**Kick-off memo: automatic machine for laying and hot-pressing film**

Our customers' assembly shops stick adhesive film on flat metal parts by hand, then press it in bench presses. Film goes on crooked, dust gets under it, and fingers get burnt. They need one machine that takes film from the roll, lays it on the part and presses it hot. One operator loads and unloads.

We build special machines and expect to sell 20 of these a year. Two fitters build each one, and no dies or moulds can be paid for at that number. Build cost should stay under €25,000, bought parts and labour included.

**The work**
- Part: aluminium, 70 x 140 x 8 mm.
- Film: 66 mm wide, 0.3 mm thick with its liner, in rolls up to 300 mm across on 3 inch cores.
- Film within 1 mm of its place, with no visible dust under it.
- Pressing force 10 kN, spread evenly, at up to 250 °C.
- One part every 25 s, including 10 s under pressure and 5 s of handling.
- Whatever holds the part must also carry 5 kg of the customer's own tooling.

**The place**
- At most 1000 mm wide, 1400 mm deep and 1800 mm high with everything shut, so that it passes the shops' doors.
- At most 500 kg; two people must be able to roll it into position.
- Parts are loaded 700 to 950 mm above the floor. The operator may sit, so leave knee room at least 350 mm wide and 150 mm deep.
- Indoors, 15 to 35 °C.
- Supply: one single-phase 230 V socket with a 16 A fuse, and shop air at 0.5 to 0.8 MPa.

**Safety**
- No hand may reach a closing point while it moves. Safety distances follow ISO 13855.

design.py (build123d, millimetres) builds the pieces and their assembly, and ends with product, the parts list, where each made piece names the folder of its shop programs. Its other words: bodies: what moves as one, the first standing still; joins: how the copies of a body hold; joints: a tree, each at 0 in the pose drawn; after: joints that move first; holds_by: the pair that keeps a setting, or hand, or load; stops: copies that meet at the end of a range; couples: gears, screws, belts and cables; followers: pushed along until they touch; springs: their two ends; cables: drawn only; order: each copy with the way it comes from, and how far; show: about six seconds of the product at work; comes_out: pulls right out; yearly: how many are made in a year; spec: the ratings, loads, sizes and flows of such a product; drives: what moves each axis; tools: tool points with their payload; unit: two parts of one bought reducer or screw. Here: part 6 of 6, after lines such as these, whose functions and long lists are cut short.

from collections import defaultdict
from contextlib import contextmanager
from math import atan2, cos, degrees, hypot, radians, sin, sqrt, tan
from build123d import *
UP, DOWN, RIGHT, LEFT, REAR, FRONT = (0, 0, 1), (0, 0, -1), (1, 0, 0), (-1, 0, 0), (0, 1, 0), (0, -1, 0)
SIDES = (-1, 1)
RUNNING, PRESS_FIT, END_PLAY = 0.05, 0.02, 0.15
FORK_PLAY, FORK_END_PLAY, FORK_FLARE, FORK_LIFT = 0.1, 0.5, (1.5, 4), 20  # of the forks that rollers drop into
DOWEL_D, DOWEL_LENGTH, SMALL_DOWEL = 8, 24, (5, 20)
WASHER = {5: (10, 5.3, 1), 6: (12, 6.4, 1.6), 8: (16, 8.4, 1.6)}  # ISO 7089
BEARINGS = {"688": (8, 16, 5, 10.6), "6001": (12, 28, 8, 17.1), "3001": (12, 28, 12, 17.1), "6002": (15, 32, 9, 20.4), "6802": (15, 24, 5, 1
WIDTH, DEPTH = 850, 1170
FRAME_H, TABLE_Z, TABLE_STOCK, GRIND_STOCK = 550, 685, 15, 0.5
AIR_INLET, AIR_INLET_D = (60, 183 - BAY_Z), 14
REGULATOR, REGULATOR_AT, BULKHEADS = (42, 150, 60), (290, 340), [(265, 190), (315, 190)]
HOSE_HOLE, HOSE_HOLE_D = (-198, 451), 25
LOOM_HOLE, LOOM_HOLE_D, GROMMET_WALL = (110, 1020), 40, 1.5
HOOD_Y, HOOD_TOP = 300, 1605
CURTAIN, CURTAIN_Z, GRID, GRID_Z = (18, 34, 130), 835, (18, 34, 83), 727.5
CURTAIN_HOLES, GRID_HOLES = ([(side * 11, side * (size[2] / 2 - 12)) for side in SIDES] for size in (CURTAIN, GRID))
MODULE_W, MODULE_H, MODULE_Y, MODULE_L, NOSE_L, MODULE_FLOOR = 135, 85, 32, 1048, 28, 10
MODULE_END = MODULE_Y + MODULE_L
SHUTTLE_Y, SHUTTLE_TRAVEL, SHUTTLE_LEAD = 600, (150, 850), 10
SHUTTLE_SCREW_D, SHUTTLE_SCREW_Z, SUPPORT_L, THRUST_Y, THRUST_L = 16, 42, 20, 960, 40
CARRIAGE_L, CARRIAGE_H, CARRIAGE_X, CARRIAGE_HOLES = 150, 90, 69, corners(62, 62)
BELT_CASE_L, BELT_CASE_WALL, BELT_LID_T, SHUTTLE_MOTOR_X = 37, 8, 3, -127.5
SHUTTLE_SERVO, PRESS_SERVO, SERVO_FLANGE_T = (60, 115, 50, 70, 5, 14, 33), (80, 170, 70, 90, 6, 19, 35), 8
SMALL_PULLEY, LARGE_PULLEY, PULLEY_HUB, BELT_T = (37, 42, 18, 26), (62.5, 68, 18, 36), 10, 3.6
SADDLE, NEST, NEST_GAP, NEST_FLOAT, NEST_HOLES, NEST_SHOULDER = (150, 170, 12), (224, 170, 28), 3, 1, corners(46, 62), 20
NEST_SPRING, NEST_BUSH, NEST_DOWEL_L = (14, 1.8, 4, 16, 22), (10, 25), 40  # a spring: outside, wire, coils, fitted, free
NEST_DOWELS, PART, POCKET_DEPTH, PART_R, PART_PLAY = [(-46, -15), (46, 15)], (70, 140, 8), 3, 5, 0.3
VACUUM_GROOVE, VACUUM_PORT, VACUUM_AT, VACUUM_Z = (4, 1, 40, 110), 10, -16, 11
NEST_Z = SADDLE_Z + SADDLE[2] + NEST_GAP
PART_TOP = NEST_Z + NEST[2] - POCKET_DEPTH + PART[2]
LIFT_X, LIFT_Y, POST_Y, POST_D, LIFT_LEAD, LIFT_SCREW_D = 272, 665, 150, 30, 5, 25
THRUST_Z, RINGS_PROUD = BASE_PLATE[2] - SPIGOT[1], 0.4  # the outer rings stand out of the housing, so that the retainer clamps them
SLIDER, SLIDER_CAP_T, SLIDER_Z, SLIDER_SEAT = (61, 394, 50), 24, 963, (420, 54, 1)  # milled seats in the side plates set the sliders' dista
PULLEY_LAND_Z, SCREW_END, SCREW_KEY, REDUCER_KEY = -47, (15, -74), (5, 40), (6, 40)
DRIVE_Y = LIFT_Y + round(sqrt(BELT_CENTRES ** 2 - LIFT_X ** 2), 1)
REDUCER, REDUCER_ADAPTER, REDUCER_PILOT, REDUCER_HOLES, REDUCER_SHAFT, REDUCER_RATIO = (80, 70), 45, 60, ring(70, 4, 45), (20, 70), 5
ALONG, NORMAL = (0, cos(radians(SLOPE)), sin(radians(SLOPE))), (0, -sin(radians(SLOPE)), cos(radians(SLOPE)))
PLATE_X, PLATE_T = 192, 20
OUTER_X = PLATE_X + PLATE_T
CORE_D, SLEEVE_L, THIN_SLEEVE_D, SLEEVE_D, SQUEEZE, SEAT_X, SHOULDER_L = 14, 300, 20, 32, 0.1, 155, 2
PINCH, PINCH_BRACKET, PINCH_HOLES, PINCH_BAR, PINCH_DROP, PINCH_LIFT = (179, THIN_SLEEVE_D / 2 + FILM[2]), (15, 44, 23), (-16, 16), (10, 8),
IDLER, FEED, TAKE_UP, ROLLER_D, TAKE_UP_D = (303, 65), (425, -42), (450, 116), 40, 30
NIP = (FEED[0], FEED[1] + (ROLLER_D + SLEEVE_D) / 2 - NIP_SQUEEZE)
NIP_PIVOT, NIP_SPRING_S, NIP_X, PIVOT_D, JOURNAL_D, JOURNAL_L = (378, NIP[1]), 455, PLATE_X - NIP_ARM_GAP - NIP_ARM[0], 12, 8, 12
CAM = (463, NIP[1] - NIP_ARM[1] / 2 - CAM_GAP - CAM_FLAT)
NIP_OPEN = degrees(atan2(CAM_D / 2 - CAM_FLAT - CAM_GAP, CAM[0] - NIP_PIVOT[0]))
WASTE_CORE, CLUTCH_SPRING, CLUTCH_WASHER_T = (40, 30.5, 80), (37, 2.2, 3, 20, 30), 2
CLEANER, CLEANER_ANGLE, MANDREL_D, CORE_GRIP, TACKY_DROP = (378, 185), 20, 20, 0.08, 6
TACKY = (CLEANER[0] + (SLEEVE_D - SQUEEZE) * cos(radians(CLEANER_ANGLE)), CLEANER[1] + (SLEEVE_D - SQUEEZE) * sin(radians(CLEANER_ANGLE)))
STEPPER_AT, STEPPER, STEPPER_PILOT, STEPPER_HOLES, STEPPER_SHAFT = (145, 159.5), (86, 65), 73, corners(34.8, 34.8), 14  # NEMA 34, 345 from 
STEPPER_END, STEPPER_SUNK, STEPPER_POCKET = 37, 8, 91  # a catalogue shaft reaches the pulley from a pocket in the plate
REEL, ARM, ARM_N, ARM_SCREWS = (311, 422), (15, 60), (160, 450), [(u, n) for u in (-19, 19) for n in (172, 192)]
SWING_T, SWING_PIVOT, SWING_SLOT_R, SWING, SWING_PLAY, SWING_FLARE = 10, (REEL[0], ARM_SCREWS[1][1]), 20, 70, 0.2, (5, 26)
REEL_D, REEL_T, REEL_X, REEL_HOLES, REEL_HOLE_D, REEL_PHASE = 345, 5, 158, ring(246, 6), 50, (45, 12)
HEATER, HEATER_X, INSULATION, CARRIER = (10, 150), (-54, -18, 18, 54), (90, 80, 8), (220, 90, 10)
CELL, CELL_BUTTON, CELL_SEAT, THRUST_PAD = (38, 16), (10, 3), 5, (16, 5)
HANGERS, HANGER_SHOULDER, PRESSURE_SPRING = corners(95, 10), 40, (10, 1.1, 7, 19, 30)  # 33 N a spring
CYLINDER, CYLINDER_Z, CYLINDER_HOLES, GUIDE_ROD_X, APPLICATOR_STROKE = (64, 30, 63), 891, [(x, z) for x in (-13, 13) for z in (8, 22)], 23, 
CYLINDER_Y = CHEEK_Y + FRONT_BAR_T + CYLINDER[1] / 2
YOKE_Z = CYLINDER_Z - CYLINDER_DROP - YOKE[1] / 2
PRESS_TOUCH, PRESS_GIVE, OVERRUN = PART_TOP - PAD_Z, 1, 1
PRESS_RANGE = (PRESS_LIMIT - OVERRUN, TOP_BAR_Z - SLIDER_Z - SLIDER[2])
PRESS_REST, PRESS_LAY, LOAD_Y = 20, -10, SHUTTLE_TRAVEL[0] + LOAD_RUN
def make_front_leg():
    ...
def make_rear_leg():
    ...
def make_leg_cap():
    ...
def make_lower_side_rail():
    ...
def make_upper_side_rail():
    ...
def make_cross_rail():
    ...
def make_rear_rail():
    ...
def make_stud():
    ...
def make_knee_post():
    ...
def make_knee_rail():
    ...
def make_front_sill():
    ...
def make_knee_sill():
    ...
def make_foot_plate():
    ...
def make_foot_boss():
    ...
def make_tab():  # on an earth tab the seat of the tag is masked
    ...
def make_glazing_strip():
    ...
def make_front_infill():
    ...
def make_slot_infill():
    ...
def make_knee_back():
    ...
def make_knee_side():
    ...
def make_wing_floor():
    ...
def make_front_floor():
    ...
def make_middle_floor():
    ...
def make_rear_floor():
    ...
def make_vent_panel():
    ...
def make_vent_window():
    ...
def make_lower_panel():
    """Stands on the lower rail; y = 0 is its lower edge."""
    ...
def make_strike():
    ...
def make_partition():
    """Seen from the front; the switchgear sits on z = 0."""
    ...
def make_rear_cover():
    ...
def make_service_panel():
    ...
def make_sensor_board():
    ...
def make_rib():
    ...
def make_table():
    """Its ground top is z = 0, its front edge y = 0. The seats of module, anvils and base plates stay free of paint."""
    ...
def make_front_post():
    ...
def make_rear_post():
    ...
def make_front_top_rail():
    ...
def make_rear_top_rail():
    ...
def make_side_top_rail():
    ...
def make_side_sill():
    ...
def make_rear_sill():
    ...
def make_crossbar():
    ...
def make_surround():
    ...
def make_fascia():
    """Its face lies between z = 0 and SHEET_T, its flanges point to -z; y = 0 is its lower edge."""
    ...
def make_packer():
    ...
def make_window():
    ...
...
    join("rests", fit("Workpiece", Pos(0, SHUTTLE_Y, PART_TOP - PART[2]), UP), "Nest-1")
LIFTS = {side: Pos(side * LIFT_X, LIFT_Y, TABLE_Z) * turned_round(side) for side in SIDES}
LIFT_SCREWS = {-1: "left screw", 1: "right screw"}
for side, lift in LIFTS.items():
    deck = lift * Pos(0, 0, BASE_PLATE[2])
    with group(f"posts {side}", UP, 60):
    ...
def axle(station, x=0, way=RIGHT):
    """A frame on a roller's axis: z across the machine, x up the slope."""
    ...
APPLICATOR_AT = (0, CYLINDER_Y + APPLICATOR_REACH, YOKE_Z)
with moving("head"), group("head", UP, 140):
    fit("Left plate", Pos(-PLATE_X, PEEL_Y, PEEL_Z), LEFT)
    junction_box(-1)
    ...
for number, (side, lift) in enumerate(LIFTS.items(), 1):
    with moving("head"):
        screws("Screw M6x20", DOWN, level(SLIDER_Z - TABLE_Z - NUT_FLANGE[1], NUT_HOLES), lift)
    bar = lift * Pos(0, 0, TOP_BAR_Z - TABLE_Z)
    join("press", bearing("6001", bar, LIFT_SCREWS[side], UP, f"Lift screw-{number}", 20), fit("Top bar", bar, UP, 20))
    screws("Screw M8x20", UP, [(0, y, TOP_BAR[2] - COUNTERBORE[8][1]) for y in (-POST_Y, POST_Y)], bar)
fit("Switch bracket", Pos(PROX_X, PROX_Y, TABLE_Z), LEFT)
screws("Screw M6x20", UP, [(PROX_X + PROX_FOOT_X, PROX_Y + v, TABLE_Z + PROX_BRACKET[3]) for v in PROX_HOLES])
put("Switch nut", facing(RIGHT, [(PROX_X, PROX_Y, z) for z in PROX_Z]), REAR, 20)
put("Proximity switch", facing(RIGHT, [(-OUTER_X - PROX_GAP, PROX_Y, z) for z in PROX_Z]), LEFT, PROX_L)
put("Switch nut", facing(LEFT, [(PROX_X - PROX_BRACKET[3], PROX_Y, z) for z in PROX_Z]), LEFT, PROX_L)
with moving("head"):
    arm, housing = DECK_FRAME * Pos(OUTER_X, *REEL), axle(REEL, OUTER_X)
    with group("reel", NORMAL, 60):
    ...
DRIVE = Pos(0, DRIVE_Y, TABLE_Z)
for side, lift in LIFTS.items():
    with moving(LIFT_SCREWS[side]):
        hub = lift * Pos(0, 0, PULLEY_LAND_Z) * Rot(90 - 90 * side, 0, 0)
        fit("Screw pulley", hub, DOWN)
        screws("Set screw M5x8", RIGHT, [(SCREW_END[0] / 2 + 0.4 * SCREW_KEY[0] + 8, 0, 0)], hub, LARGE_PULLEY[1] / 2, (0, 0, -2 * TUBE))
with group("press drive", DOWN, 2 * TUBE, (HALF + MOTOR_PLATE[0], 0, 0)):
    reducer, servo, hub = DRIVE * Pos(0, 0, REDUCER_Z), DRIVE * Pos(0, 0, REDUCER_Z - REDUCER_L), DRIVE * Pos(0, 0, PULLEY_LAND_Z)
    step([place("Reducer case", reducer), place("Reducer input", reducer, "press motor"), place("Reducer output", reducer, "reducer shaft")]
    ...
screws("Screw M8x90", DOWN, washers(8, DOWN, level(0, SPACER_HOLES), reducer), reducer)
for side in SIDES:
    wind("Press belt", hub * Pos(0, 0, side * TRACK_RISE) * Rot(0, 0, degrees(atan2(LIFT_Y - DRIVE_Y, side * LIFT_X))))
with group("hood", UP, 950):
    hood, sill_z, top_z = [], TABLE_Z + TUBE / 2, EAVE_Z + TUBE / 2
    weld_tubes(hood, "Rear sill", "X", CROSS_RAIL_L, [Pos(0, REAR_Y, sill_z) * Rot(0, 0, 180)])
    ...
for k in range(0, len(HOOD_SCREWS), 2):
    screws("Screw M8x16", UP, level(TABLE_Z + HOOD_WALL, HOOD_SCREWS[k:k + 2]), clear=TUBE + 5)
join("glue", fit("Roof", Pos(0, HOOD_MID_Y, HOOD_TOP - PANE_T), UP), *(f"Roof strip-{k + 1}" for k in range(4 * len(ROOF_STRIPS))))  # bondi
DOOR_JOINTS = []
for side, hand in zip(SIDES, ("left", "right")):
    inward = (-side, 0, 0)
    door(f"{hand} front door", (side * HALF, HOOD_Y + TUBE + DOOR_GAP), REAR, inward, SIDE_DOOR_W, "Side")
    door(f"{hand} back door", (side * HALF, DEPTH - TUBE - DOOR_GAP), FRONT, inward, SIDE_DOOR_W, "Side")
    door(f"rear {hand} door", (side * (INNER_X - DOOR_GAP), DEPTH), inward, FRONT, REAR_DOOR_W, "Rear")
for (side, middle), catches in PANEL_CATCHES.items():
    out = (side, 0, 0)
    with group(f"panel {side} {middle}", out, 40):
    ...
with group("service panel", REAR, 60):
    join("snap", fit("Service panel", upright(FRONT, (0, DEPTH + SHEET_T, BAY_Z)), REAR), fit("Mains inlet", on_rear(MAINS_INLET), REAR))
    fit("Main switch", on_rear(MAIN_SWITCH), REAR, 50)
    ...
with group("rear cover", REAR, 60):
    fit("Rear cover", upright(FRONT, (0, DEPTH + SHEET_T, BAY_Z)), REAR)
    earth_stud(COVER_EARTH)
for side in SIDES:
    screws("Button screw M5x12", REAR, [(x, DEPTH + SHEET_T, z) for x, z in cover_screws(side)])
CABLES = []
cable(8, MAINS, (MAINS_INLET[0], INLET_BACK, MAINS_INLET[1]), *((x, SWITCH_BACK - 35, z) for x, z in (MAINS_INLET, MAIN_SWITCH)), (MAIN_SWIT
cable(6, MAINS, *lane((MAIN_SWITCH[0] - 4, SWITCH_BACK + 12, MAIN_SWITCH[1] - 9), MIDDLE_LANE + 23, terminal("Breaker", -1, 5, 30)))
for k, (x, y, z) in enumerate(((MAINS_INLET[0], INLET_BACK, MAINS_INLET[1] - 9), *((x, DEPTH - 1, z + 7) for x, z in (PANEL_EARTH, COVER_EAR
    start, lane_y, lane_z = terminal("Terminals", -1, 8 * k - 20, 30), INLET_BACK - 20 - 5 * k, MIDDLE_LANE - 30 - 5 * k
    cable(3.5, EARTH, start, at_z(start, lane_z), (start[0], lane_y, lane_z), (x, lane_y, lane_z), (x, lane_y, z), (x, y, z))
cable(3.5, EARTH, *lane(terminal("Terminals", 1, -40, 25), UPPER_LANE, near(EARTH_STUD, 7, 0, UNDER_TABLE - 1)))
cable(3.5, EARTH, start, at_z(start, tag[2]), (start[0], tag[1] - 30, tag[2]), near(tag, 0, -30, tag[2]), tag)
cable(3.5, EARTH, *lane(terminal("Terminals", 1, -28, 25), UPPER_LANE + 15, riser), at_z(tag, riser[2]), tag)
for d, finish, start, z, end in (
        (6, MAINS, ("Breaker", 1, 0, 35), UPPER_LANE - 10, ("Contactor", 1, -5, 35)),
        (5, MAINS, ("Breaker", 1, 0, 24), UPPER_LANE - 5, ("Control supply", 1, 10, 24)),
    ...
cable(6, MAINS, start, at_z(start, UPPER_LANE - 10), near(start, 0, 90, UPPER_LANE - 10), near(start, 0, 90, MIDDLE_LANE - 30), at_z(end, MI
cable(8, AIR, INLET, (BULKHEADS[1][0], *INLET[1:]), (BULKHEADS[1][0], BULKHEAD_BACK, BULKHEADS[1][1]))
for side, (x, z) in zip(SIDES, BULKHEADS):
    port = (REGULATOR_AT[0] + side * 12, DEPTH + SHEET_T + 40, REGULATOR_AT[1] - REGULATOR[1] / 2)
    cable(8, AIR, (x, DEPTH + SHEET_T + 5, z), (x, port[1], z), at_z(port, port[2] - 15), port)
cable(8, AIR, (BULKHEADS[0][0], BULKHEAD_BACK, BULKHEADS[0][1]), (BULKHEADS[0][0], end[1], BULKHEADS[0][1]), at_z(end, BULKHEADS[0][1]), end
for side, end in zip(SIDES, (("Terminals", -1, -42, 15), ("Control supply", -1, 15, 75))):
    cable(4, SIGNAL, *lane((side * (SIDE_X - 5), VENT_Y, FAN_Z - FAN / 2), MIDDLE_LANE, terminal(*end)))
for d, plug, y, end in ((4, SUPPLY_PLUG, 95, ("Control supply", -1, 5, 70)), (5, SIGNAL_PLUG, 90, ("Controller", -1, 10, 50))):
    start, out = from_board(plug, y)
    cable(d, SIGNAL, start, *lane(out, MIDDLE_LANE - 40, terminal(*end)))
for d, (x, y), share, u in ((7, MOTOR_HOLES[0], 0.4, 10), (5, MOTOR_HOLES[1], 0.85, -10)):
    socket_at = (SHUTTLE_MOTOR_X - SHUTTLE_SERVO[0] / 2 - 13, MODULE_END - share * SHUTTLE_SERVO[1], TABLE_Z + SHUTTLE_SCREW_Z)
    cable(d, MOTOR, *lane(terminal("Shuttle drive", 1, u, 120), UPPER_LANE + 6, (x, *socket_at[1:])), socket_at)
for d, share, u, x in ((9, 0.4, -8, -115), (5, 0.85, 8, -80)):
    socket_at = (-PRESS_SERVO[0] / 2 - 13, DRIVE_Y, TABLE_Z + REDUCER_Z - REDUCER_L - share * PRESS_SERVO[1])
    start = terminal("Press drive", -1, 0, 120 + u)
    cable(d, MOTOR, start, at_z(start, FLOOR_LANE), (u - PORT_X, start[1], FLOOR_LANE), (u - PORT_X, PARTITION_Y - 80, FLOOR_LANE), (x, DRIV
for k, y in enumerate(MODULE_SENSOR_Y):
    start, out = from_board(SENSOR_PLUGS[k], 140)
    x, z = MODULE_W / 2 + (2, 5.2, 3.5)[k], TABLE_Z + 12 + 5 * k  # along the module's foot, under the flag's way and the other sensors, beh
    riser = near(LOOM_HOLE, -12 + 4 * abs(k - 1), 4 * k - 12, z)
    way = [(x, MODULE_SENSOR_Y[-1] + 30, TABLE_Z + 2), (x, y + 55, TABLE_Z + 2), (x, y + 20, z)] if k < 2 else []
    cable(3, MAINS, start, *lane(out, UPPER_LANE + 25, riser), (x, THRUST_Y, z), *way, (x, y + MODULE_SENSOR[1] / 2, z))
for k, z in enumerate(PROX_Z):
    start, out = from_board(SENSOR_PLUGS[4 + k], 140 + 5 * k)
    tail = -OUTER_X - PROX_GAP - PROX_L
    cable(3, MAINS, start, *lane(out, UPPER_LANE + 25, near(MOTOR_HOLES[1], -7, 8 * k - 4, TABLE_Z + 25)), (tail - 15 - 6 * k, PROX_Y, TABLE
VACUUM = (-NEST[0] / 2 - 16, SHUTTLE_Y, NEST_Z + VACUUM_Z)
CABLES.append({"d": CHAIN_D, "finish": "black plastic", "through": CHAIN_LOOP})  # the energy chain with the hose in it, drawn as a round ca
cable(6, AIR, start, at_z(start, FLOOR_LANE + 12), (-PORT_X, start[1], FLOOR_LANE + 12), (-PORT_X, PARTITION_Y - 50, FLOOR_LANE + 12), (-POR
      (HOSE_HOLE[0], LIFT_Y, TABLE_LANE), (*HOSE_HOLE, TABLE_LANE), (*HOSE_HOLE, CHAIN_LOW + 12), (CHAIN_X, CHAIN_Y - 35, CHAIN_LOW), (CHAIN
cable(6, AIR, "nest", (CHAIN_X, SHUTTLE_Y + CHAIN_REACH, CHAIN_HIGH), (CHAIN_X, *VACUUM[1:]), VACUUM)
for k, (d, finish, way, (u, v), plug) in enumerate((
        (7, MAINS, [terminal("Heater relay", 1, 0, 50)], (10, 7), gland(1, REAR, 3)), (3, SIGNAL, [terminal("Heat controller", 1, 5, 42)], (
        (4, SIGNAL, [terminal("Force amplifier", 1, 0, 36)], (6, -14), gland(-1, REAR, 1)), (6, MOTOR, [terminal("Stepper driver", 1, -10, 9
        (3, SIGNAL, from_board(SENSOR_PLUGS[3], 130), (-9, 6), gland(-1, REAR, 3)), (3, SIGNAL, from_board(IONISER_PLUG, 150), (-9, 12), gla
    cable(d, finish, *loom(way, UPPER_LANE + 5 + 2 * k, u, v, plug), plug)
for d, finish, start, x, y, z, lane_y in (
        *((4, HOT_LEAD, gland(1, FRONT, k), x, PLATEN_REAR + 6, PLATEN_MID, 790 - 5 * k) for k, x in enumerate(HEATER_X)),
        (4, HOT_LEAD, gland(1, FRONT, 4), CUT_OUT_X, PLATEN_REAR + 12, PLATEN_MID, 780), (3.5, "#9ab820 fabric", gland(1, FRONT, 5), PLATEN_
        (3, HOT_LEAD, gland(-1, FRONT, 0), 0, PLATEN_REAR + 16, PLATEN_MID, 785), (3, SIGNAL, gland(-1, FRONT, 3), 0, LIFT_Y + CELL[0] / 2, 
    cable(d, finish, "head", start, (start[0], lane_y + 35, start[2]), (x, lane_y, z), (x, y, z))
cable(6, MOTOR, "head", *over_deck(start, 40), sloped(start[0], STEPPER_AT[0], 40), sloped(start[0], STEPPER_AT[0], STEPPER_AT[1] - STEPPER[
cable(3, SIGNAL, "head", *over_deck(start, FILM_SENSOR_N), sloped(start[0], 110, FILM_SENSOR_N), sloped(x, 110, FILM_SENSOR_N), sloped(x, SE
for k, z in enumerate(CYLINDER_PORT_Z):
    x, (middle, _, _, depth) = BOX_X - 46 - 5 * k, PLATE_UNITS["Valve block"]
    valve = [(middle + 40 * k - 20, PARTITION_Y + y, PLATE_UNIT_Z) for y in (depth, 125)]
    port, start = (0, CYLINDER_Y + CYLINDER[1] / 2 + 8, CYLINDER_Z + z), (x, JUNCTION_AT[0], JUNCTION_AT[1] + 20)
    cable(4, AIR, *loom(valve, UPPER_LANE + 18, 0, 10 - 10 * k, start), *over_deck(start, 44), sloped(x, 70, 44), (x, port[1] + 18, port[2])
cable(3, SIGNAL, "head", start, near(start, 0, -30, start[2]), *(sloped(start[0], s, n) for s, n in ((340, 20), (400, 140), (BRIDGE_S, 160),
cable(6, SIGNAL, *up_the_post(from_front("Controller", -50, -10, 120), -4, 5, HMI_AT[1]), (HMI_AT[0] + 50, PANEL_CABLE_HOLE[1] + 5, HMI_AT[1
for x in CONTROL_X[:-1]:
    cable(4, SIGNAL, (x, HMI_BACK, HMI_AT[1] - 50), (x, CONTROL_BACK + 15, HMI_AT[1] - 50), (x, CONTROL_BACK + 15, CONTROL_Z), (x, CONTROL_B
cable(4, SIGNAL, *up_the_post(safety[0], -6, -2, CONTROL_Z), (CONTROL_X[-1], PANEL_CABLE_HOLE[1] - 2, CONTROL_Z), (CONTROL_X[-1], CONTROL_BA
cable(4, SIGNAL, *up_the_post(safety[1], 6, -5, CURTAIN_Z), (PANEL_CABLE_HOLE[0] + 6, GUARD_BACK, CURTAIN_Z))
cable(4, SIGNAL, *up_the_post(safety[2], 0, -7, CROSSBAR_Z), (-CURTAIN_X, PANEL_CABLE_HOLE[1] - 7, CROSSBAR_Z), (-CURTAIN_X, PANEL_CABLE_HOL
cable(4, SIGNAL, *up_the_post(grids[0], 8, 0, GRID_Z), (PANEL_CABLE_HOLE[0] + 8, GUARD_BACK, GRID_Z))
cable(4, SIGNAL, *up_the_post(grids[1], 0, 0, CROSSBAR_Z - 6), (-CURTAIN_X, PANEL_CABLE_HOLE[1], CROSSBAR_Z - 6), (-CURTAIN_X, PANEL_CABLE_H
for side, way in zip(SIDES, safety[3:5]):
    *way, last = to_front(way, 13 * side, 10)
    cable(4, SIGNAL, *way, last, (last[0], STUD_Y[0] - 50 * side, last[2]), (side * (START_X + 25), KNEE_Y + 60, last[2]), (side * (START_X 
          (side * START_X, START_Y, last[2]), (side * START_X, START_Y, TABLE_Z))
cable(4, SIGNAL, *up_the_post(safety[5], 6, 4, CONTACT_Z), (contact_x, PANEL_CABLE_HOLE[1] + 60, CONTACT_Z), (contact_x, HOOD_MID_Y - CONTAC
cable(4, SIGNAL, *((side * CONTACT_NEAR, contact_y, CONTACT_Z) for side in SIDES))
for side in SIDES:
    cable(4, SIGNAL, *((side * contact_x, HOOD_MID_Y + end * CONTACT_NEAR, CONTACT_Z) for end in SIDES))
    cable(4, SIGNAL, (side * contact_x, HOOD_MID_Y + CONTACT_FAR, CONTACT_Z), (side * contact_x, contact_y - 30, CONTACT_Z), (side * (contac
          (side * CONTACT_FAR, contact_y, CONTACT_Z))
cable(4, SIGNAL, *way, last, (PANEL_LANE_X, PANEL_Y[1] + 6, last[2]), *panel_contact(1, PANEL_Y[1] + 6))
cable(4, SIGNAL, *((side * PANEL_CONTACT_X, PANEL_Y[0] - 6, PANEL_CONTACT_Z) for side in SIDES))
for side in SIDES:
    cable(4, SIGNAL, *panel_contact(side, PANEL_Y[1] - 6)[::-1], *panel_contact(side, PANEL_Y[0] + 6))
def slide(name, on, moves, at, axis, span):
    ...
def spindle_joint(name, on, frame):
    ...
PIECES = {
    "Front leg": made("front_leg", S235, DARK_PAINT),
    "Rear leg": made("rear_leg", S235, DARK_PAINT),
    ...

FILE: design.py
def copies(name, piece):
    return [where * piece for where in PLACES[name]]


if __name__ == "__main__":
    assembly = Compound(children=[
        *copies("Front leg", make_front_leg()),  # Front leg
        *copies("Rear leg", make_rear_leg()),  # Rear leg

        *copies("Leg cap", make_leg_cap()),  # Leg cap
        *copies("Lower side rail", make_lower_side_rail()),  # Lower side rail
        *copies("Upper side rail", make_upper_side_rail()),  # Upper side rail
        *copies("Cross rail", make_cross_rail()),  # Cross rail
        *copies("Rear rail", make_rear_rail()),  # Rear rail
        *copies("Stud", make_stud()),  # Stud
        *copies("Knee post", make_knee_post()),  # Knee post
        *copies("Knee rail", make_knee_rail()),  # Knee rail
        *copies("Front sill", make_front_sill()),  # Front sill
        *copies("Knee sill", make_knee_sill()),  # Knee sill
        *copies("Tab", make_tab()),  # Tab
        *copies("Foot plate", make_foot_plate()),  # Foot plate
        *copies("Foot boss", make_foot_boss()),  # Foot boss
        *copies("Vent strip", make_glazing_strip()),  # Vent strip
        *copies("Roof strip", make_glazing_strip()),  # Roof strip
        *copies("Fascia strip", make_glazing_strip()),  # Fascia strip
        *copies("Hood tab", make_tab()),  # Hood tab
        *copies("Front infill", make_front_infill()),  # Front infill
        *copies("Slot infill", make_slot_infill()),  # Slot infill
        *copies("Knee back", make_knee_back()),  # Knee back
        *copies("Knee side", make_knee_side()),  # Knee side
        *copies("Vent panel", make_vent_panel()),  # Vent panel
        *copies("Rear cover", make_rear_cover()),  # Rear cover
        *copies("Service panel", make_service_panel()),  # Service panel
        *copies("Wing floor", make_wing_floor()),  # Wing floor
        *copies("Front floor", make_front_floor()),  # Front floor
        *copies("Middle floor", make_middle_floor()),  # Middle floor
        *copies("Rear floor", make_rear_floor()),  # Rear floor
        *copies("Vent window", make_vent_window()),  # Vent window
        *copies("Lower panel", make_lower_panel()),  # Lower panel
        *copies("Strike", make_strike()),  # Strike
        *copies("Partition", make_partition()),  # Partition
        *copies("Sensor board", make_sensor_board()),  # Sensor board
        *copies("Table", make_table()),  # Table
        *copies("Rib", make_rib()),  # Rib
        *copies("Front post", make_front_post()),  # Front post
        *copies("Rear post", make_rear_post()),  # Rear post
        *copies("Front top rail", make_front_top_rail()),  # Front top rail
        *copies("Rear top rail", make_rear_top_rail()),  # Rear top rail
        *copies("Side top rail", make_side_top_rail()),  # Side top rail
        *copies("Side sill", make_side_sill()),  # Side sill
        *copies("Rear sill", make_rear_sill()),  # Rear sill
        *copies("Crossbar", make_crossbar()),  # Crossbar
        *copies("Surround", make_surround()),  # Surround
        *copies("Fascia", make_fascia()),  # Fascia
        *copies("Packer", make_packer()),  # Packer
        *copies("Window", make_window()),  # Window
        *copies("Roof", make_roof()),  # Roof
        *copies("Side pane", make_side_pane()),  # Side pane
        *copies("Rear pane", make_rear_pane()),  # Rear pane
        *copies("Hinge stile", make_hinge_stile()),  # Hinge stile
        *copies("Closing stile", make_closing_stile()),  # Closing stile
        *copies("Side door rail", make_side_door_rail()),  # Side door rail
        *copies("Rear door rail", make_rear_door_rail()),  # Rear door rail
        *copies("Saddle", make_saddle()),  # Saddle
        *copies("Nest", make_nest()),  # Nest
        *copies("Anvil", make_anvil()),  # Anvil
        *copies("Die plate", make_die_plate()),  # Die plate
        *copies("Reel flange", make_reel_flange()),  # Reel flange
        *copies("Reel hub", make_reel_hub()),  # Reel hub
        *copies("Film guide", make_film_guide()),  # Film guide
        *copies("Side block", make_side_block()),  # Side block
        *copies("Idler", make_idler()),  # Idler
        *copies("Feed roller", make_feed_roller()),  # Feed roller
        *copies("Take-up", make_take_up()),  # Take-up
        *copies("Base plate", make_base_plate()),  # Base plate
        *copies("Post holder", make_post_holder()),  # Post holder
        *copies("Top bar", make_top_bar()),  # Top bar
        *copies("Slider block", make_slider_block()),  # Slider block
        *copies("Slider cap", make_slider_cap()),  # Slider cap
        *copies("Left plate", make_left_plate()),  # Left plate
        *copies("Right plate", make_right_plate()),  # Right plate
        *copies("Deck", make_deck()),  # Deck
        *copies("Sensor holder", make_sensor_holder()),  # Sensor holder
        *copies("Pinch bracket", make_pinch_bracket()),  # Pinch bracket
        *copies("Pinch bar", make_pinch_bar()),  # Pinch bar
        *copies("Left cleaner bracket", make_left_cleaner_bracket()),  # Left cleaner bracket
        *copies("Right cleaner bracket", make_right_cleaner_bracket()),  # Right cleaner bracket
        *copies("Bridge", make_bridge()),  # Bridge
        *copies("Reel arm", make_reel_arm()),  # Reel arm
        *copies("Swing arm", make_swing_arm()),  # Swing arm
        *copies("Reel housing", make_reel_housing()),  # Reel housing
        *copies("Left nip arm", make_left_nip_arm()),  # Left nip arm
        *copies("Right nip arm", make_right_nip_arm()),  # Right nip arm
        *copies("Spring seat", make_spring_seat()),  # Spring seat
        *copies("Release lever", make_release_lever()),  # Release lever
        *copies("Left cheek", make_left_cheek()),  # Left cheek
        *copies("Right cheek", make_right_cheek()),  # Right cheek
        *copies("Front bar", make_front_bar()),  # Front bar
        *copies("Yoke", make_yoke()),  # Yoke
        *copies("Ear", make_ear()),  # Ear
        *copies("Guide post", make_guide_post()),  # Guide post
        *copies("Bearing housing", make_bearing_housing()),  # Bearing housing
        *copies("Press beam", make_press_beam()),  # Press beam
        *copies("Carrier", make_carrier()),  # Carrier
        *copies("Platen", make_platen()),  # Platen
        *copies("Reel shaft", make_reel_shaft()),  # Reel shaft
        *copies("Roller core", make_roller_core()),  # Roller core
        *copies("Nip core", make_nip_core()),  # Nip core
        *copies("Mandrel", make_mandrel()),  # Mandrel
        *copies("Pivot shaft", make_pivot_shaft()),  # Pivot shaft
        *copies("Cam shaft", make_cam_shaft()),  # Cam shaft
        *copies("Retainer", make_retainer()),  # Retainer
        *copies("Motor plate", make_motor_plate()),  # Motor plate
        *copies("Spacer", make_spacer()),  # Spacer
        *copies("Switch bracket", make_switch_bracket()),  # Switch bracket
        *copies("Chain bracket", make_chain_bracket()),  # Chain bracket
        *copies("Peel blade", make_peel_blade()),  # Peel blade
        *copies("Tie rod", make_tie_rod()),  # Tie rod
        *copies("Heat shield", make_heat_shield()),  # Heat shield
        *copies("Brake disc", make_brake_disc()),  # Brake disc
        *copies("Clutch washer", make_clutch_washer()),  # Clutch washer
        *copies("Thin sleeve", make_thin_sleeve()),  # Thin sleeve
        *copies("Yellow sleeve", make_sleeve()),  # Yellow sleeve
        *copies("Black sleeve", make_sleeve()),  # Black sleeve
        *copies("Nip sleeve", make_nip_sleeve()),  # Nip sleeve
        *copies("Press pad", make_press_pad()),  # Press pad
        *copies("Brake pad", make_brake_pad()),  # Brake pad
        *copies("Clutch pad", make_brake_pad()),  # Clutch pad
        *copies("Brake spring", make_brake_spring()),  # Brake spring
        *copies("Nest spring", make_nest_spring()),  # Nest spring
        *copies("Pressure spring", make_pressure_spring()),  # Pressure spring
        *copies("Clutch spring", make_clutch_spring()),  # Clutch spring
        *copies("Foot", make_foot()),  # Foot
        *copies("Foot nut", make_nut(16, 24, 8)),  # Foot nut
        *copies("Castor fork", make_castor_fork()),  # Castor fork
        *copies("Castor wheel", make_castor_wheel()),  # Castor wheel
        *copies("Fan", make_fan()),  # Fan
        *copies("Fan nut", make_nut(4, 7, 5)),  # Fan nut
        *copies("Grommet", make_grommet(HOSE_HOLE_D)),  # Grommet
        *copies("Loom grommet", make_grommet(LOOM_HOLE_D)),  # Loom grommet
        *copies("Handle", make_handle()),  # Handle
        *copies("Catch", make_catch()),  # Catch
        *copies("Door catch", make_catch()),  # Door catch
        *copies("Coded strike", make_strike()),  # Coded strike
        *copies("Earth tag", washer(12, 6.4, 1)),  # Earth tag
        *copies("Fixed leaf", hinge_leaf(-1)),  # Fixed leaf
        *copies("Swinging leaf", hinge_leaf(1)),  # Swinging leaf
        *copies("Corner key", make_corner_key()),  # Corner key
        *copies("Touch panel", make_touch_panel()),  # Touch panel
        *copies("Screen", make_screen()),  # Screen
        *copies("Panel clamp", make_panel_clamp()),  # Panel clamp
        *copies("Control", make_control()),  # Control
        *copies("Red cap", make_control_cap()),  # Red cap
        *copies("White cap", make_control_cap()),  # White cap
        *copies("Blue cap", make_control_cap()),  # Blue cap
        *copies("Stop button", make_stop_button()),  # Stop button
        *copies("Stop mushroom", make_stop_mushroom()),  # Stop mushroom
        *copies("Control nut", make_nut(22, 27, 6)),  # Control nut
        *copies("Main switch", make_main_switch()),  # Main switch
        *copies("Mains inlet", make_mains_inlet()),  # Mains inlet
        *copies("Earth nut", make_nut(6, 10, 5.2)),  # Earth nut
        *copies("Air inlet", make_air_inlet()),  # Air inlet
        *copies("Air inlet nut", make_nut(AIR_INLET_D, 17, 5)),  # Air inlet nut
        *copies("Light curtain", light_guard(CURTAIN, CURTAIN_HOLES)),  # Light curtain
        *copies("Light grid", light_guard(GRID, GRID_HOLES)),  # Light grid
        *copies("Curtain mirror", make_curtain_mirror()),  # Curtain mirror
        *copies("Start button", make_start_button()),  # Start button
        *copies("Top hat rail", make_din_rail()),  # Top hat rail
        *copies("Terminals", rail_unit("Terminals")),  # Terminals
        *copies("Heater relay", rail_unit("Heater relay")),  # Heater relay
        *copies("Safety relay", rail_unit("Safety relay")),  # Safety relay
        *copies("Force amplifier", rail_unit("Force amplifier")),  # Force amplifier
        *copies("Heat controller", rail_unit("Heat controller")),  # Heat controller
        *copies("Controller", rail_unit("Controller")),  # Controller
        *copies("Stepper supply", rail_unit("Stepper supply")),  # Stepper supply
        *copies("Control supply", rail_unit("Control supply")),  # Control supply
        *copies("Mains filter", plate_unit("Mains filter")),  # Mains filter
        *copies("Contactor", rail_unit("Contactor")),  # Contactor
        *copies("Breaker", rail_unit("Breaker")),  # Breaker
        *copies("Shuttle drive", plate_unit("Shuttle drive")),  # Shuttle drive
        *copies("Press drive", plate_unit("Press drive")),  # Press drive
        *copies("Stepper driver", plate_unit("Stepper driver")),  # Stepper driver
        *copies("Valve block", plate_unit("Valve block")),  # Valve block
        *copies("Ejector", plate_unit("Ejector")),  # Ejector
        *copies("Regulator", lug_unit(*REGULATOR)),  # Regulator
        *copies("Standoff", make_standoff()),  # Standoff
        *copies("Module base", make_module_base()),  # Module base
        *copies("Module cover", make_module_cover()),  # Module cover
        *copies("Module nose", make_module_nose()),  # Module nose
        *copies("Front support", make_front_support()),  # Front support
        *copies("Thrust block", make_thrust_block()),  # Thrust block
        *copies("Belt case", make_belt_case()),  # Belt case
        *copies("Belt lid", make_belt_lid()),  # Belt lid
        *copies("Guide rail", make_guide_rail()),  # Guide rail
        *copies("Guide block", make_guide_block()),  # Guide block
        *copies("Carriage", make_carriage()),  # Carriage
        *copies("Shuttle nut", make_shuttle_nut()),  # Shuttle nut
        *copies("Shuttle screw", make_shuttle_screw()),  # Shuttle screw
        *copies("Front buffer", buffer(SHUTTLE_TRAVEL[0] - CARRIAGE_L / 2 - MODULE_Y - SUPPORT_L)),  # Front buffer
        *copies("Rear buffer", buffer(THRUST_Y - SHUTTLE_TRAVEL[1] - CARRIAGE_L / 2)),  # Rear buffer
        *copies("Module sensor", make_module_sensor()),  # Module sensor
        *copies("Sensor flag", make_sensor_flag()),  # Sensor flag
        *copies("Module inner ring", bearing_ring("6001", False)),  # Module inner ring
        *copies("Module outer ring", bearing_ring("6001", True)),  # Module outer ring
        *copies("Thrust inner ring", bearing_ring("3001", False)),  # Thrust inner ring
        *copies("Thrust outer ring", bearing_ring("3001", True)),  # Thrust outer ring
        *copies("Module pulley", pulley(SMALL_PULLEY, BEARINGS["6001"][0])),  # Module pulley
        *copies("Shuttle servo", servo_case(SHUTTLE_SERVO)),  # Shuttle servo
        *copies("Shuttle rotor", servo_rotor(SHUTTLE_SERVO)),  # Shuttle rotor
        *copies("Press servo", servo_case(PRESS_SERVO)),  # Press servo
        *copies("Press rotor", servo_rotor(PRESS_SERVO)),  # Press rotor
        *copies("Reducer case", make_reducer_case()),  # Reducer case
        *copies("Reducer input", make_reducer_input()),  # Reducer input
        *copies("Reducer output", make_reducer_output()),  # Reducer output
        *copies("Stepper", make_stepper()),  # Stepper
        *copies("Stepper cap", make_stepper_cap()),  # Stepper cap
        *copies("Stepper rotor", make_stepper_rotor()),  # Stepper rotor
        *copies("Motor pulley", pulley(SMALL_PULLEY, STEPPER_SHAFT)),  # Motor pulley
        *copies("Feed pulley", pulley(SMALL_PULLEY, BEARINGS["6001"][0])),  # Feed pulley
        *copies("Screw pulley", pulley(LARGE_PULLEY, SCREW_END[0], SCREW_KEY[0])),  # Screw pulley
        *copies("Twin pulley", pulley(LARGE_PULLEY, REDUCER_SHAFT[0], REDUCER_KEY[0], True)),  # Twin pulley
        *copies("Shuttle belt", belt(SMALL_PULLEY, -SHUTTLE_MOTOR_X)),  # Shuttle belt
        *copies("Feed belt", belt(SMALL_PULLEY, hypot(FEED[0] - STEPPER_AT[0], FEED[1] - STEPPER_AT[1]))),  # Feed belt
        *copies("Press belt", belt(LARGE_PULLEY, hypot(LIFT_X, DRIVE_Y - LIFT_Y))),  # Press belt
        *copies("Round belt", make_cord()),  # Round belt
        *copies("Lift screw", make_lift_screw()),  # Lift screw
        *copies("Lift nut", make_lift_nut()),  # Lift nut
        *copies("Lock nut", make_lock_nut()),  # Lock nut
        *copies("Screw key", make_key(*SCREW_KEY)),  # Screw key
        *copies("Reducer key", make_key(*REDUCER_KEY)),  # Reducer key
        *copies("Bush", make_bush()),  # Bush
        *copies("Nest bush", washer(NEST_BUSH[0], DOWEL_D + RUNNING, NEST_BUSH[1])),  # Nest bush
        *copies("Stop collar", make_collar()),  # Stop collar
        *copies("Clutch collar", make_collar()),  # Clutch collar
        *copies("Inner ring 688", bearing_ring("688", False)),  # Inner ring 688
        *copies("Outer ring 688", bearing_ring("688", True)),  # Outer ring 688
        *copies("Inner ring 6001", bearing_ring("6001", False)),  # Inner ring 6001
        *copies("Outer ring 6001", bearing_ring("6001", True)),  # Outer ring 6001
        *copies("Inner ring 6002", bearing_ring("6002", False)),  # Inner ring 6002
        *copies("Outer ring 6002", bearing_ring("6002", True)),  # Outer ring 6002
        *copies("Inner ring 6802", bearing_ring("6802", False)),  # Inner ring 6802
        *copies("Outer ring 6802", bearing_ring("6802", True)),  # Outer ring 6802
        *copies("Inner ring 7204", bearing_ring("7204", False)),  # Inner ring 7204
        *copies("Outer ring 7204", bearing_ring("7204", True)),  # Outer ring 7204
        *copies("Proximity switch", make_proximity_switch()),  # Proximity switch
        *copies("Switch nut", make_nut(8, 13, 4)),  # Switch nut
        *copies("Load cell", make_load_cell()),  # Load cell
        *copies("Thrust pad", make_dowel(THRUST_PAD[1], THRUST_PAD[0])),  # Thrust pad
        *copies("Insulation", make_insulation()),  # Insulation
        *copies("Heater", make_heater()),  # Heater
        *copies("Thermocouple", screw_in(6, 10, 10, 16)),  # Thermocouple
        *copies("Thermal cut-out", screw_in(4, 6, 17, 12)),  # Thermal cut-out
        *copies("Vacuum fitting", make_vacuum_fitting()),  # Vacuum fitting
        *copies("Chain end", make_chain_end()),  # Chain end
        *copies("Cylinder", make_cylinder()),  # Cylinder
        *copies("Piston", make_piston()),  # Piston
        *copies("Film sensor", make_film_sensor()),  # Film sensor
        *copies("Ioniser", make_ioniser()),  # Ioniser
        *copies("White sleeve", washer(SLEEVE_D, MANDREL_D - CORE_GRIP, SLEEVE_L)),  # White sleeve
        *copies("Waste core", washer(*WASTE_CORE)),  # Waste core
        *copies("Junction box", make_junction_box()),  # Junction box
        *copies("Knob", make_knob()),  # Knob
        *copies("Thumb screw M6x20", make_thumb_screw()),  # Thumb screw M6x20
        *copies("Arm knob", make_arm_knob()),  # Arm knob
        *copies("Grip ring", make_grip_ring()),  # Grip ring
        *copies("Brake lock nut", make_nut(8, 13, 4)),  # Brake lock nut
        *copies("Brake nut", make_knurled_nut()),  # Brake nut
        *copies("Film", make_film()),  # Film
        *copies("Workpiece", make_workpiece()),  # Workpiece
        *copies("Dowel", make_dowel(DOWEL_LENGTH)),  # Dowel
        *copies("Nest dowel", make_dowel(NEST_DOWEL_L)),  # Nest dowel
        *copies("Deck dowel", make_dowel(SMALL_DOWEL[1], SMALL_DOWEL[0])),  # Deck dowel
        *copies("Diamond pin", make_diamond_pin(DOWEL_LENGTH, DOWEL_LENGTH / 2)),  # Diamond pin
        *copies("Nest diamond pin", make_diamond_pin(NEST_DOWEL_L, SADDLE[2])),  # Nest diamond pin
        *copies("Deck diamond pin", make_diamond_pin(SMALL_DOWEL[1], SMALL_DOWEL[1] / 2, SMALL_DOWEL[0])),  # Deck diamond pin
        *copies("Shoulder screw 6x20", make_shoulder_screw(6, NEST_SHOULDER)),  # Shoulder screw 6x20
        *copies("Shoulder screw 6x40", make_shoulder_screw(6, HANGER_SHOULDER)),  # Shoulder screw 6x40
        *copies("Shoulder screw 8x10", make_shoulder_screw(8, SWING_T + SWING_PLAY)),  # Shoulder screw 8x10
        *copies("Washer M5", washer(*WASHER[5])),  # Washer M5
        *copies("Washer M6", washer(*WASHER[6])),  # Washer M6
        *copies("Washer M8", washer(*WASHER[8])),  # Washer M8
        *copies("Rivet nut M4", make_rivet_nut(4)),  # Rivet nut M4
        *copies("Rivet nut M5", make_rivet_nut(5)),  # Rivet nut M5
        *copies("Screw M3x8", make_cap_screw(3, 8)),  # Screw M3x8
        *copies("Screw M3x20", make_cap_screw(3, 20)),  # Screw M3x20
        *copies("Screw M4x12", make_cap_screw(4, 12)),  # Screw M4x12
        *copies("Screw M4x16", make_cap_screw(4, 16)),  # Screw M4x16
        *copies("Screw M4x20", make_cap_screw(4, 20)),  # Screw M4x20
        *copies("Screw M4x30", make_cap_screw(4, 30)),  # Screw M4x30
        *copies("Screw M4x40", make_cap_screw(4, 40)),  # Screw M4x40
        *copies("Screw M5x12", make_cap_screw(5, 12)),  # Screw M5x12
        *copies("Screw M5x16", make_cap_screw(5, 16)),  # Screw M5x16
        *copies("Screw M5x20", make_cap_screw(5, 20)),  # Screw M5x20
        *copies("Screw M5x25", make_cap_screw(5, 25)),  # Screw M5x25
        *copies("Screw M5x40", make_cap_screw(5, 40)),  # Screw M5x40
        *copies("Screw M6x10", make_cap_screw(6, 10)),  # Screw M6x10
        *copies("Screw M6x12", make_cap_screw(6, 12)),  # Screw M6x12
        *copies("Screw M6x16", make_cap_screw(6, 16)),  # Screw M6x16
        *copies("Screw M6x20", make_cap_screw(6, 20)),  # Screw M6x20
        *copies("Screw M6x25", make_cap_screw(6, 25)),  # Screw M6x25
        *copies("Screw M8x16", make_cap_screw(8, 16)),  # Screw M8x16
        *copies("Screw M8x20", make_cap_screw(8, 20)),  # Screw M8x20
        *copies("Screw M8x25", make_cap_screw(8, 25)),  # Screw M8x25
        *copies("Screw M8x30", make_cap_screw(8, 30)),  # Screw M8x30
        *copies("Screw M8x90", make_cap_screw(8, 90)),  # Screw M8x90
        *copies("Button screw M4x8", make_button_screw(4, 8)),  # Button screw M4x8
        *copies("Button screw M4x10", make_button_screw(4, 10)),  # Button screw M4x10
        *copies("Button screw M4x12", make_button_screw(4, 12)),  # Button screw M4x12
        *copies("Button screw M4x35", make_button_screw(4, 35)),  # Button screw M4x35
        *copies("Button screw M5x12", make_button_screw(5, 12)),  # Button screw M5x12
        *copies("Button screw M5x16", make_button_screw(5, 16)),  # Button screw M5x16
        *copies("Sunk screw M4x10", make_sunk_screw(4, 10)),  # Sunk screw M4x10
        *copies("Sunk screw M4x12", make_sunk_screw(4, 12)),  # Sunk screw M4x12
        *copies("Sunk screw M5x16", make_sunk_screw(5, 16)),  # Sunk screw M5x16
        *copies("Sunk screw M6x30", make_sunk_screw(6, 30)),  # Sunk screw M6x30
        *copies("Set screw M4x5", make_set_screw(4, 5)),  # Set screw M4x5
        *copies("Set screw M5x6", make_set_screw(5, 6)),  # Set screw M5x6
        *copies("Set screw M5x8", make_set_screw(5, 8)),  # Set screw M5x8
        *copies("Set screw M6x6", make_set_screw(6, 6)),  # Set screw M6x6
    ])

product = {
    "name": "Automatic hot press shaping machine",
    "yearly": 20,
    "pieces": PIECES,
    "bodies": BODIES,
    "joins": JOINS,

    "joints": [
        slide("shuttle", "frame", "shuttle", (0, SHUTTLE_Y, TABLE_Z + SHUTTLE_SCREW_Z), REAR, [y - SHUTTLE_Y for y in SHUTTLE_TRAVEL]),
        spindle_joint("shuttle screw", "frame", along_module(THRUST_Y)),
        spindle_joint("shuttle motor", "frame", along_module(MODULE_END, SHUTTLE_MOTOR_X)),
        {**slide("nest", "shuttle", "nest", (0, SHUTTLE_Y, NEST_Z), UP, (-NEST_FLOAT, 0)), "holds_by": "load"},
        {**slide("press", "frame", "head", (0, LIFT_Y, SLIDER_Z), UP, PRESS_RANGE), "after": {"shuttle": LOAD_Y - SHUTTLE_Y}},
        *(spindle_joint(LIFT_SCREWS[side], "frame", LIFTS[side] * Pos(0, 0, THRUST_Z)) for side in SIDES),
        spindle_joint("reducer shaft", "frame", DRIVE * Pos(0, 0, REDUCER_Z)),
        spindle_joint("press motor", "frame", DRIVE * Pos(0, 0, REDUCER_Z - REDUCER_L)),
        spindle_joint("feed roller", "head", axle(FEED)),
        spindle_joint("feed motor", "head", axle(STEPPER_AT, PLATE_X + STEPPER_SUNK)),
        *(spindle_joint(name, "head", axle(station)) for name, station in (("take-up", TAKE_UP), ("idler", IDLER), ("cleaning roller", CLEANER))),
        {**spindle_joint("waste core", "take-up", axle(TAKE_UP)), "holds_by": ["Clutch pad-1", "Waste core-1"]},
        {**slide("pinch bearings", "head", "pinch bearings", axle(PINCH).position, NORMAL, (0, PINCH_LIFT)), "holds_by": "hand"},
        {**slide("tacky bearings", "head", "tacky bearings", axle(TACKY).position, NORMAL, (0, FORK_LIFT)), "comes_out": True},
        *(spindle_joint(f"{name} roller", f"{name} bearings", axle(station)) for name, station in (("pinch", PINCH), ("tacky", TACKY))),
        {**spindle_joint("release", "head", axle(CAM)), "holds_by": ["Cam shaft-1", "Left nip arm-1"]},
        {**spindle_joint("nip arms", "head", axle(NIP_PIVOT)), "range": [0, NIP_OPEN]},
        spindle_joint("nip roller", "nip arms", axle(NIP)),
        {**spindle_joint("reel", "head", axle(REEL, OUTER_X)), "holds_by": ["Brake pad-1", "Reel housing-1"]},
        {**spindle_joint("swing arm", "head", axle(SWING_PIVOT, -OUTER_X)), "range": [0, SWING], "holds_by": ["Arm knob-1", "Swing arm-1"]},
        {**slide("left flange", "reel", "left flange", axle(REEL, -REEL_X).position, LEFT, (0, 120)), "comes_out": True, "after": {"swing arm": SWING, "press": PRESS_REST},
         "holds_by": ["Thumb screw M6x20-3", "Reel shaft-1"]},
        slide("applicator", "head", "applicator", (0, CYLINDER_Y, CYLINDER_Z), DOWN, (0, APPLICATOR_STROKE)),
        spindle_joint("applicator roller", "applicator", posed(APPLICATOR_AT, REAR, RIGHT)),
        *DOOR_JOINTS],
    "stops": [
        {"joint": "shuttle", "at": SHUTTLE_TRAVEL[0] - SHUTTLE_Y, "between": ["Carriage-1", "Front buffer-1"]},
        {"joint": "shuttle", "at": SHUTTLE_TRAVEL[1] - SHUTTLE_Y, "between": ["Carriage-1", "Rear buffer-1"]},
        {"joint": "nest", "at": -NEST_FLOAT, "between": ["Nest-1", "Anvil-1"]},
        {"joint": "nest", "at": 0, "between": ["Nest-1", "Shoulder screw 6x20-1"]},
        {"joint": "press", "at": PRESS_RANGE[0], "between": ["Slider block-1", "Stop collar-1"]},
        {"joint": "press", "at": PRESS_RANGE[1], "between": ["Slider block-1", "Top bar-1"]},
        {"joint": "pinch bearings", "at": 0, "between": ["Thin sleeve-1", "Film-1"]},
        {"joint": "pinch bearings", "at": PINCH_LIFT, "between": ["Outer ring 688-1", "Pinch bracket-1"]},
        {"joint": "tacky bearings", "at": 0, "between": ["Yellow sleeve-1", "White sleeve-1"]},
        *({"joint": "swing arm", "at": angle, "between": ["Swing arm-1", "Arm knob-1"]} for angle in (0, SWING))],
    "followers": [{"joint": "nip arms", "between": ["Left nip arm-1", "Cam shaft-1"], "toward": -1}],
    "springs": SPRINGS,
    "couples": [
        {"follows": "shuttle screw", "drive": "shuttle", "ratio": -360 / SHUTTLE_LEAD, "between": ["Shuttle screw-1", "Shuttle nut-1"], "unit": True},
        {"follows": "shuttle motor", "drive": "shuttle screw", "between": ["Motor pulley-1", "Module pulley-1"], "belt": "Shuttle belt-1"},
        {"follows": "right screw", "drive": "press", "ratio": -360 / LIFT_LEAD, "between": ["Lift screw-2", "Lift nut-2"], "unit": True},
        {"follows": "reducer shaft", "drive": "right screw", "between": ["Twin pulley-1", "Screw pulley-2"], "belt": "Press belt-2"},
        # the left screw lifts the head through its own nut as the right one does
        {"follows": "left screw", "drive": "reducer shaft", "between": ["Screw pulley-1", "Twin pulley-1"], "belt": "Press belt-1"},
        {"follows": "press motor", "drive": "reducer shaft", "ratio": REDUCER_RATIO, "between": ["Reducer input-1", "Reducer output-1"], "unit": True},
        {"follows": "feed motor", "drive": "feed roller", "between": ["Motor pulley-2", "Feed pulley-1"], "belt": "Feed belt-1"},
        {"follows": "take-up", "drive": "feed roller", "between": ["Take-up-1", "Feed roller-1"], "belt": "Round belt-1"},
        {"follows": "nip roller", "drive": "feed roller", "between": ["Nip sleeve-1", "Feed roller-1"], "friction": True},
        {"follows": "cleaning roller", "drive": "tacky roller", "between": ["White sleeve-1", "Yellow sleeve-1"], "friction": True}],
    "drives": [
        # 1.27 N m at 3000 rpm on a lead of 10, at 90 %
        {"joint": "shuttle", "by": ["Shuttle servo-1", "Shuttle rotor-1"], "rated": 700, "peak": 2100, "speed": 500},
        # 2.39 N m (peak 7.2) at 3000 rpm through 5:1 on a lead of 5, at 83 %; the drive's torque limit keeps the peak from being used
        {"joint": "press", "by": ["Press servo-1", "Press rotor-1"], "rated": 12000, "peak": 36000, "speed": 50, "brake": True},
        # 100 mm of web a second
        {"joint": "feed roller", "by": ["Stepper-1", "Stepper rotor-1"], "rated": 2, "peak": 3, "speed": 290},
        # 16 mm bore at 0.5 and 0.8 MPa
        {"joint": "applicator", "by": ["Cylinder-1", "Piston-1"], "rated": 100, "peak": 160, "speed": 200}],
    "tools": [{"on": "Nest-1", "at": [0, SHUTTLE_Y, PART_TOP], "payload_kg": 5}],
    "cables": CABLES,
    "order": STEPS[0],
    "show": [
        {"move": {"press": PRESS_RANGE[1] - 14}, "seconds": 0.5},
        {"move": {"shuttle": LOAD_Y - SHUTTLE_Y}, "seconds": 0.9},
        {"move": {"shuttle": -10}, "seconds": 0.9},
        {"move": {"press": PRESS_LAY}, "seconds": 0.7},
        {"move": {"applicator": YOKE_Z - SLEEVE_D / 2 + PRESS_LAY - PART_TOP}, "seconds": 0.3},
        {"move": {"shuttle": -150, "feed roller": 400, "reel": 210, "idler": -400, "pinch roller": -800, "tacky roller": -500, "applicator roller": -500}, "seconds": 1.4, "steady": True},
        {"move": {"applicator": 0, "press": 0}, "seconds": 0.3},
        {"move": {"shuttle": LIFT_Y - SHUTTLE_Y}, "seconds": 0.6},
        {"move": {"press": PRESS_TOUCH}, "seconds": 0.5},
        {"move": {"press": PRESS_TOUCH - NEST_FLOAT, "nest": -NEST_FLOAT}, "seconds": 0.4},
        {"move": {"press": PRESS_TOUCH, "nest": 0}, "seconds": 0.1},
        {"move": {"press": 0}, "seconds": 0.4},
        {"move": {"shuttle": 0}, "seconds": 0.3}],
    "spec": {
        "grams": 400000,
        "size": [DEPTH + REGULATOR[2] + 10, WIDTH, HOOD_TOP],
        "loads": [{"joint": "press", "newtons": 10000}],
        "flows": [{"of": "air", "bar": 0.8, "in": [VACUUM_AT, SHUTTLE_Y, NEST_Z + NEST[2] - POCKET_DEPTH - 3], "out": [VACUUM[0] + 2, *VACUUM[1:]], "bore": 3}],  # the nest's vacuum: 0.8 bar below the air outside
        "volts": 230, "watts": 3000,
        "hot": {f"Heater-{k + 1}": 250 for k in range(len(HEATER_X))}},
}
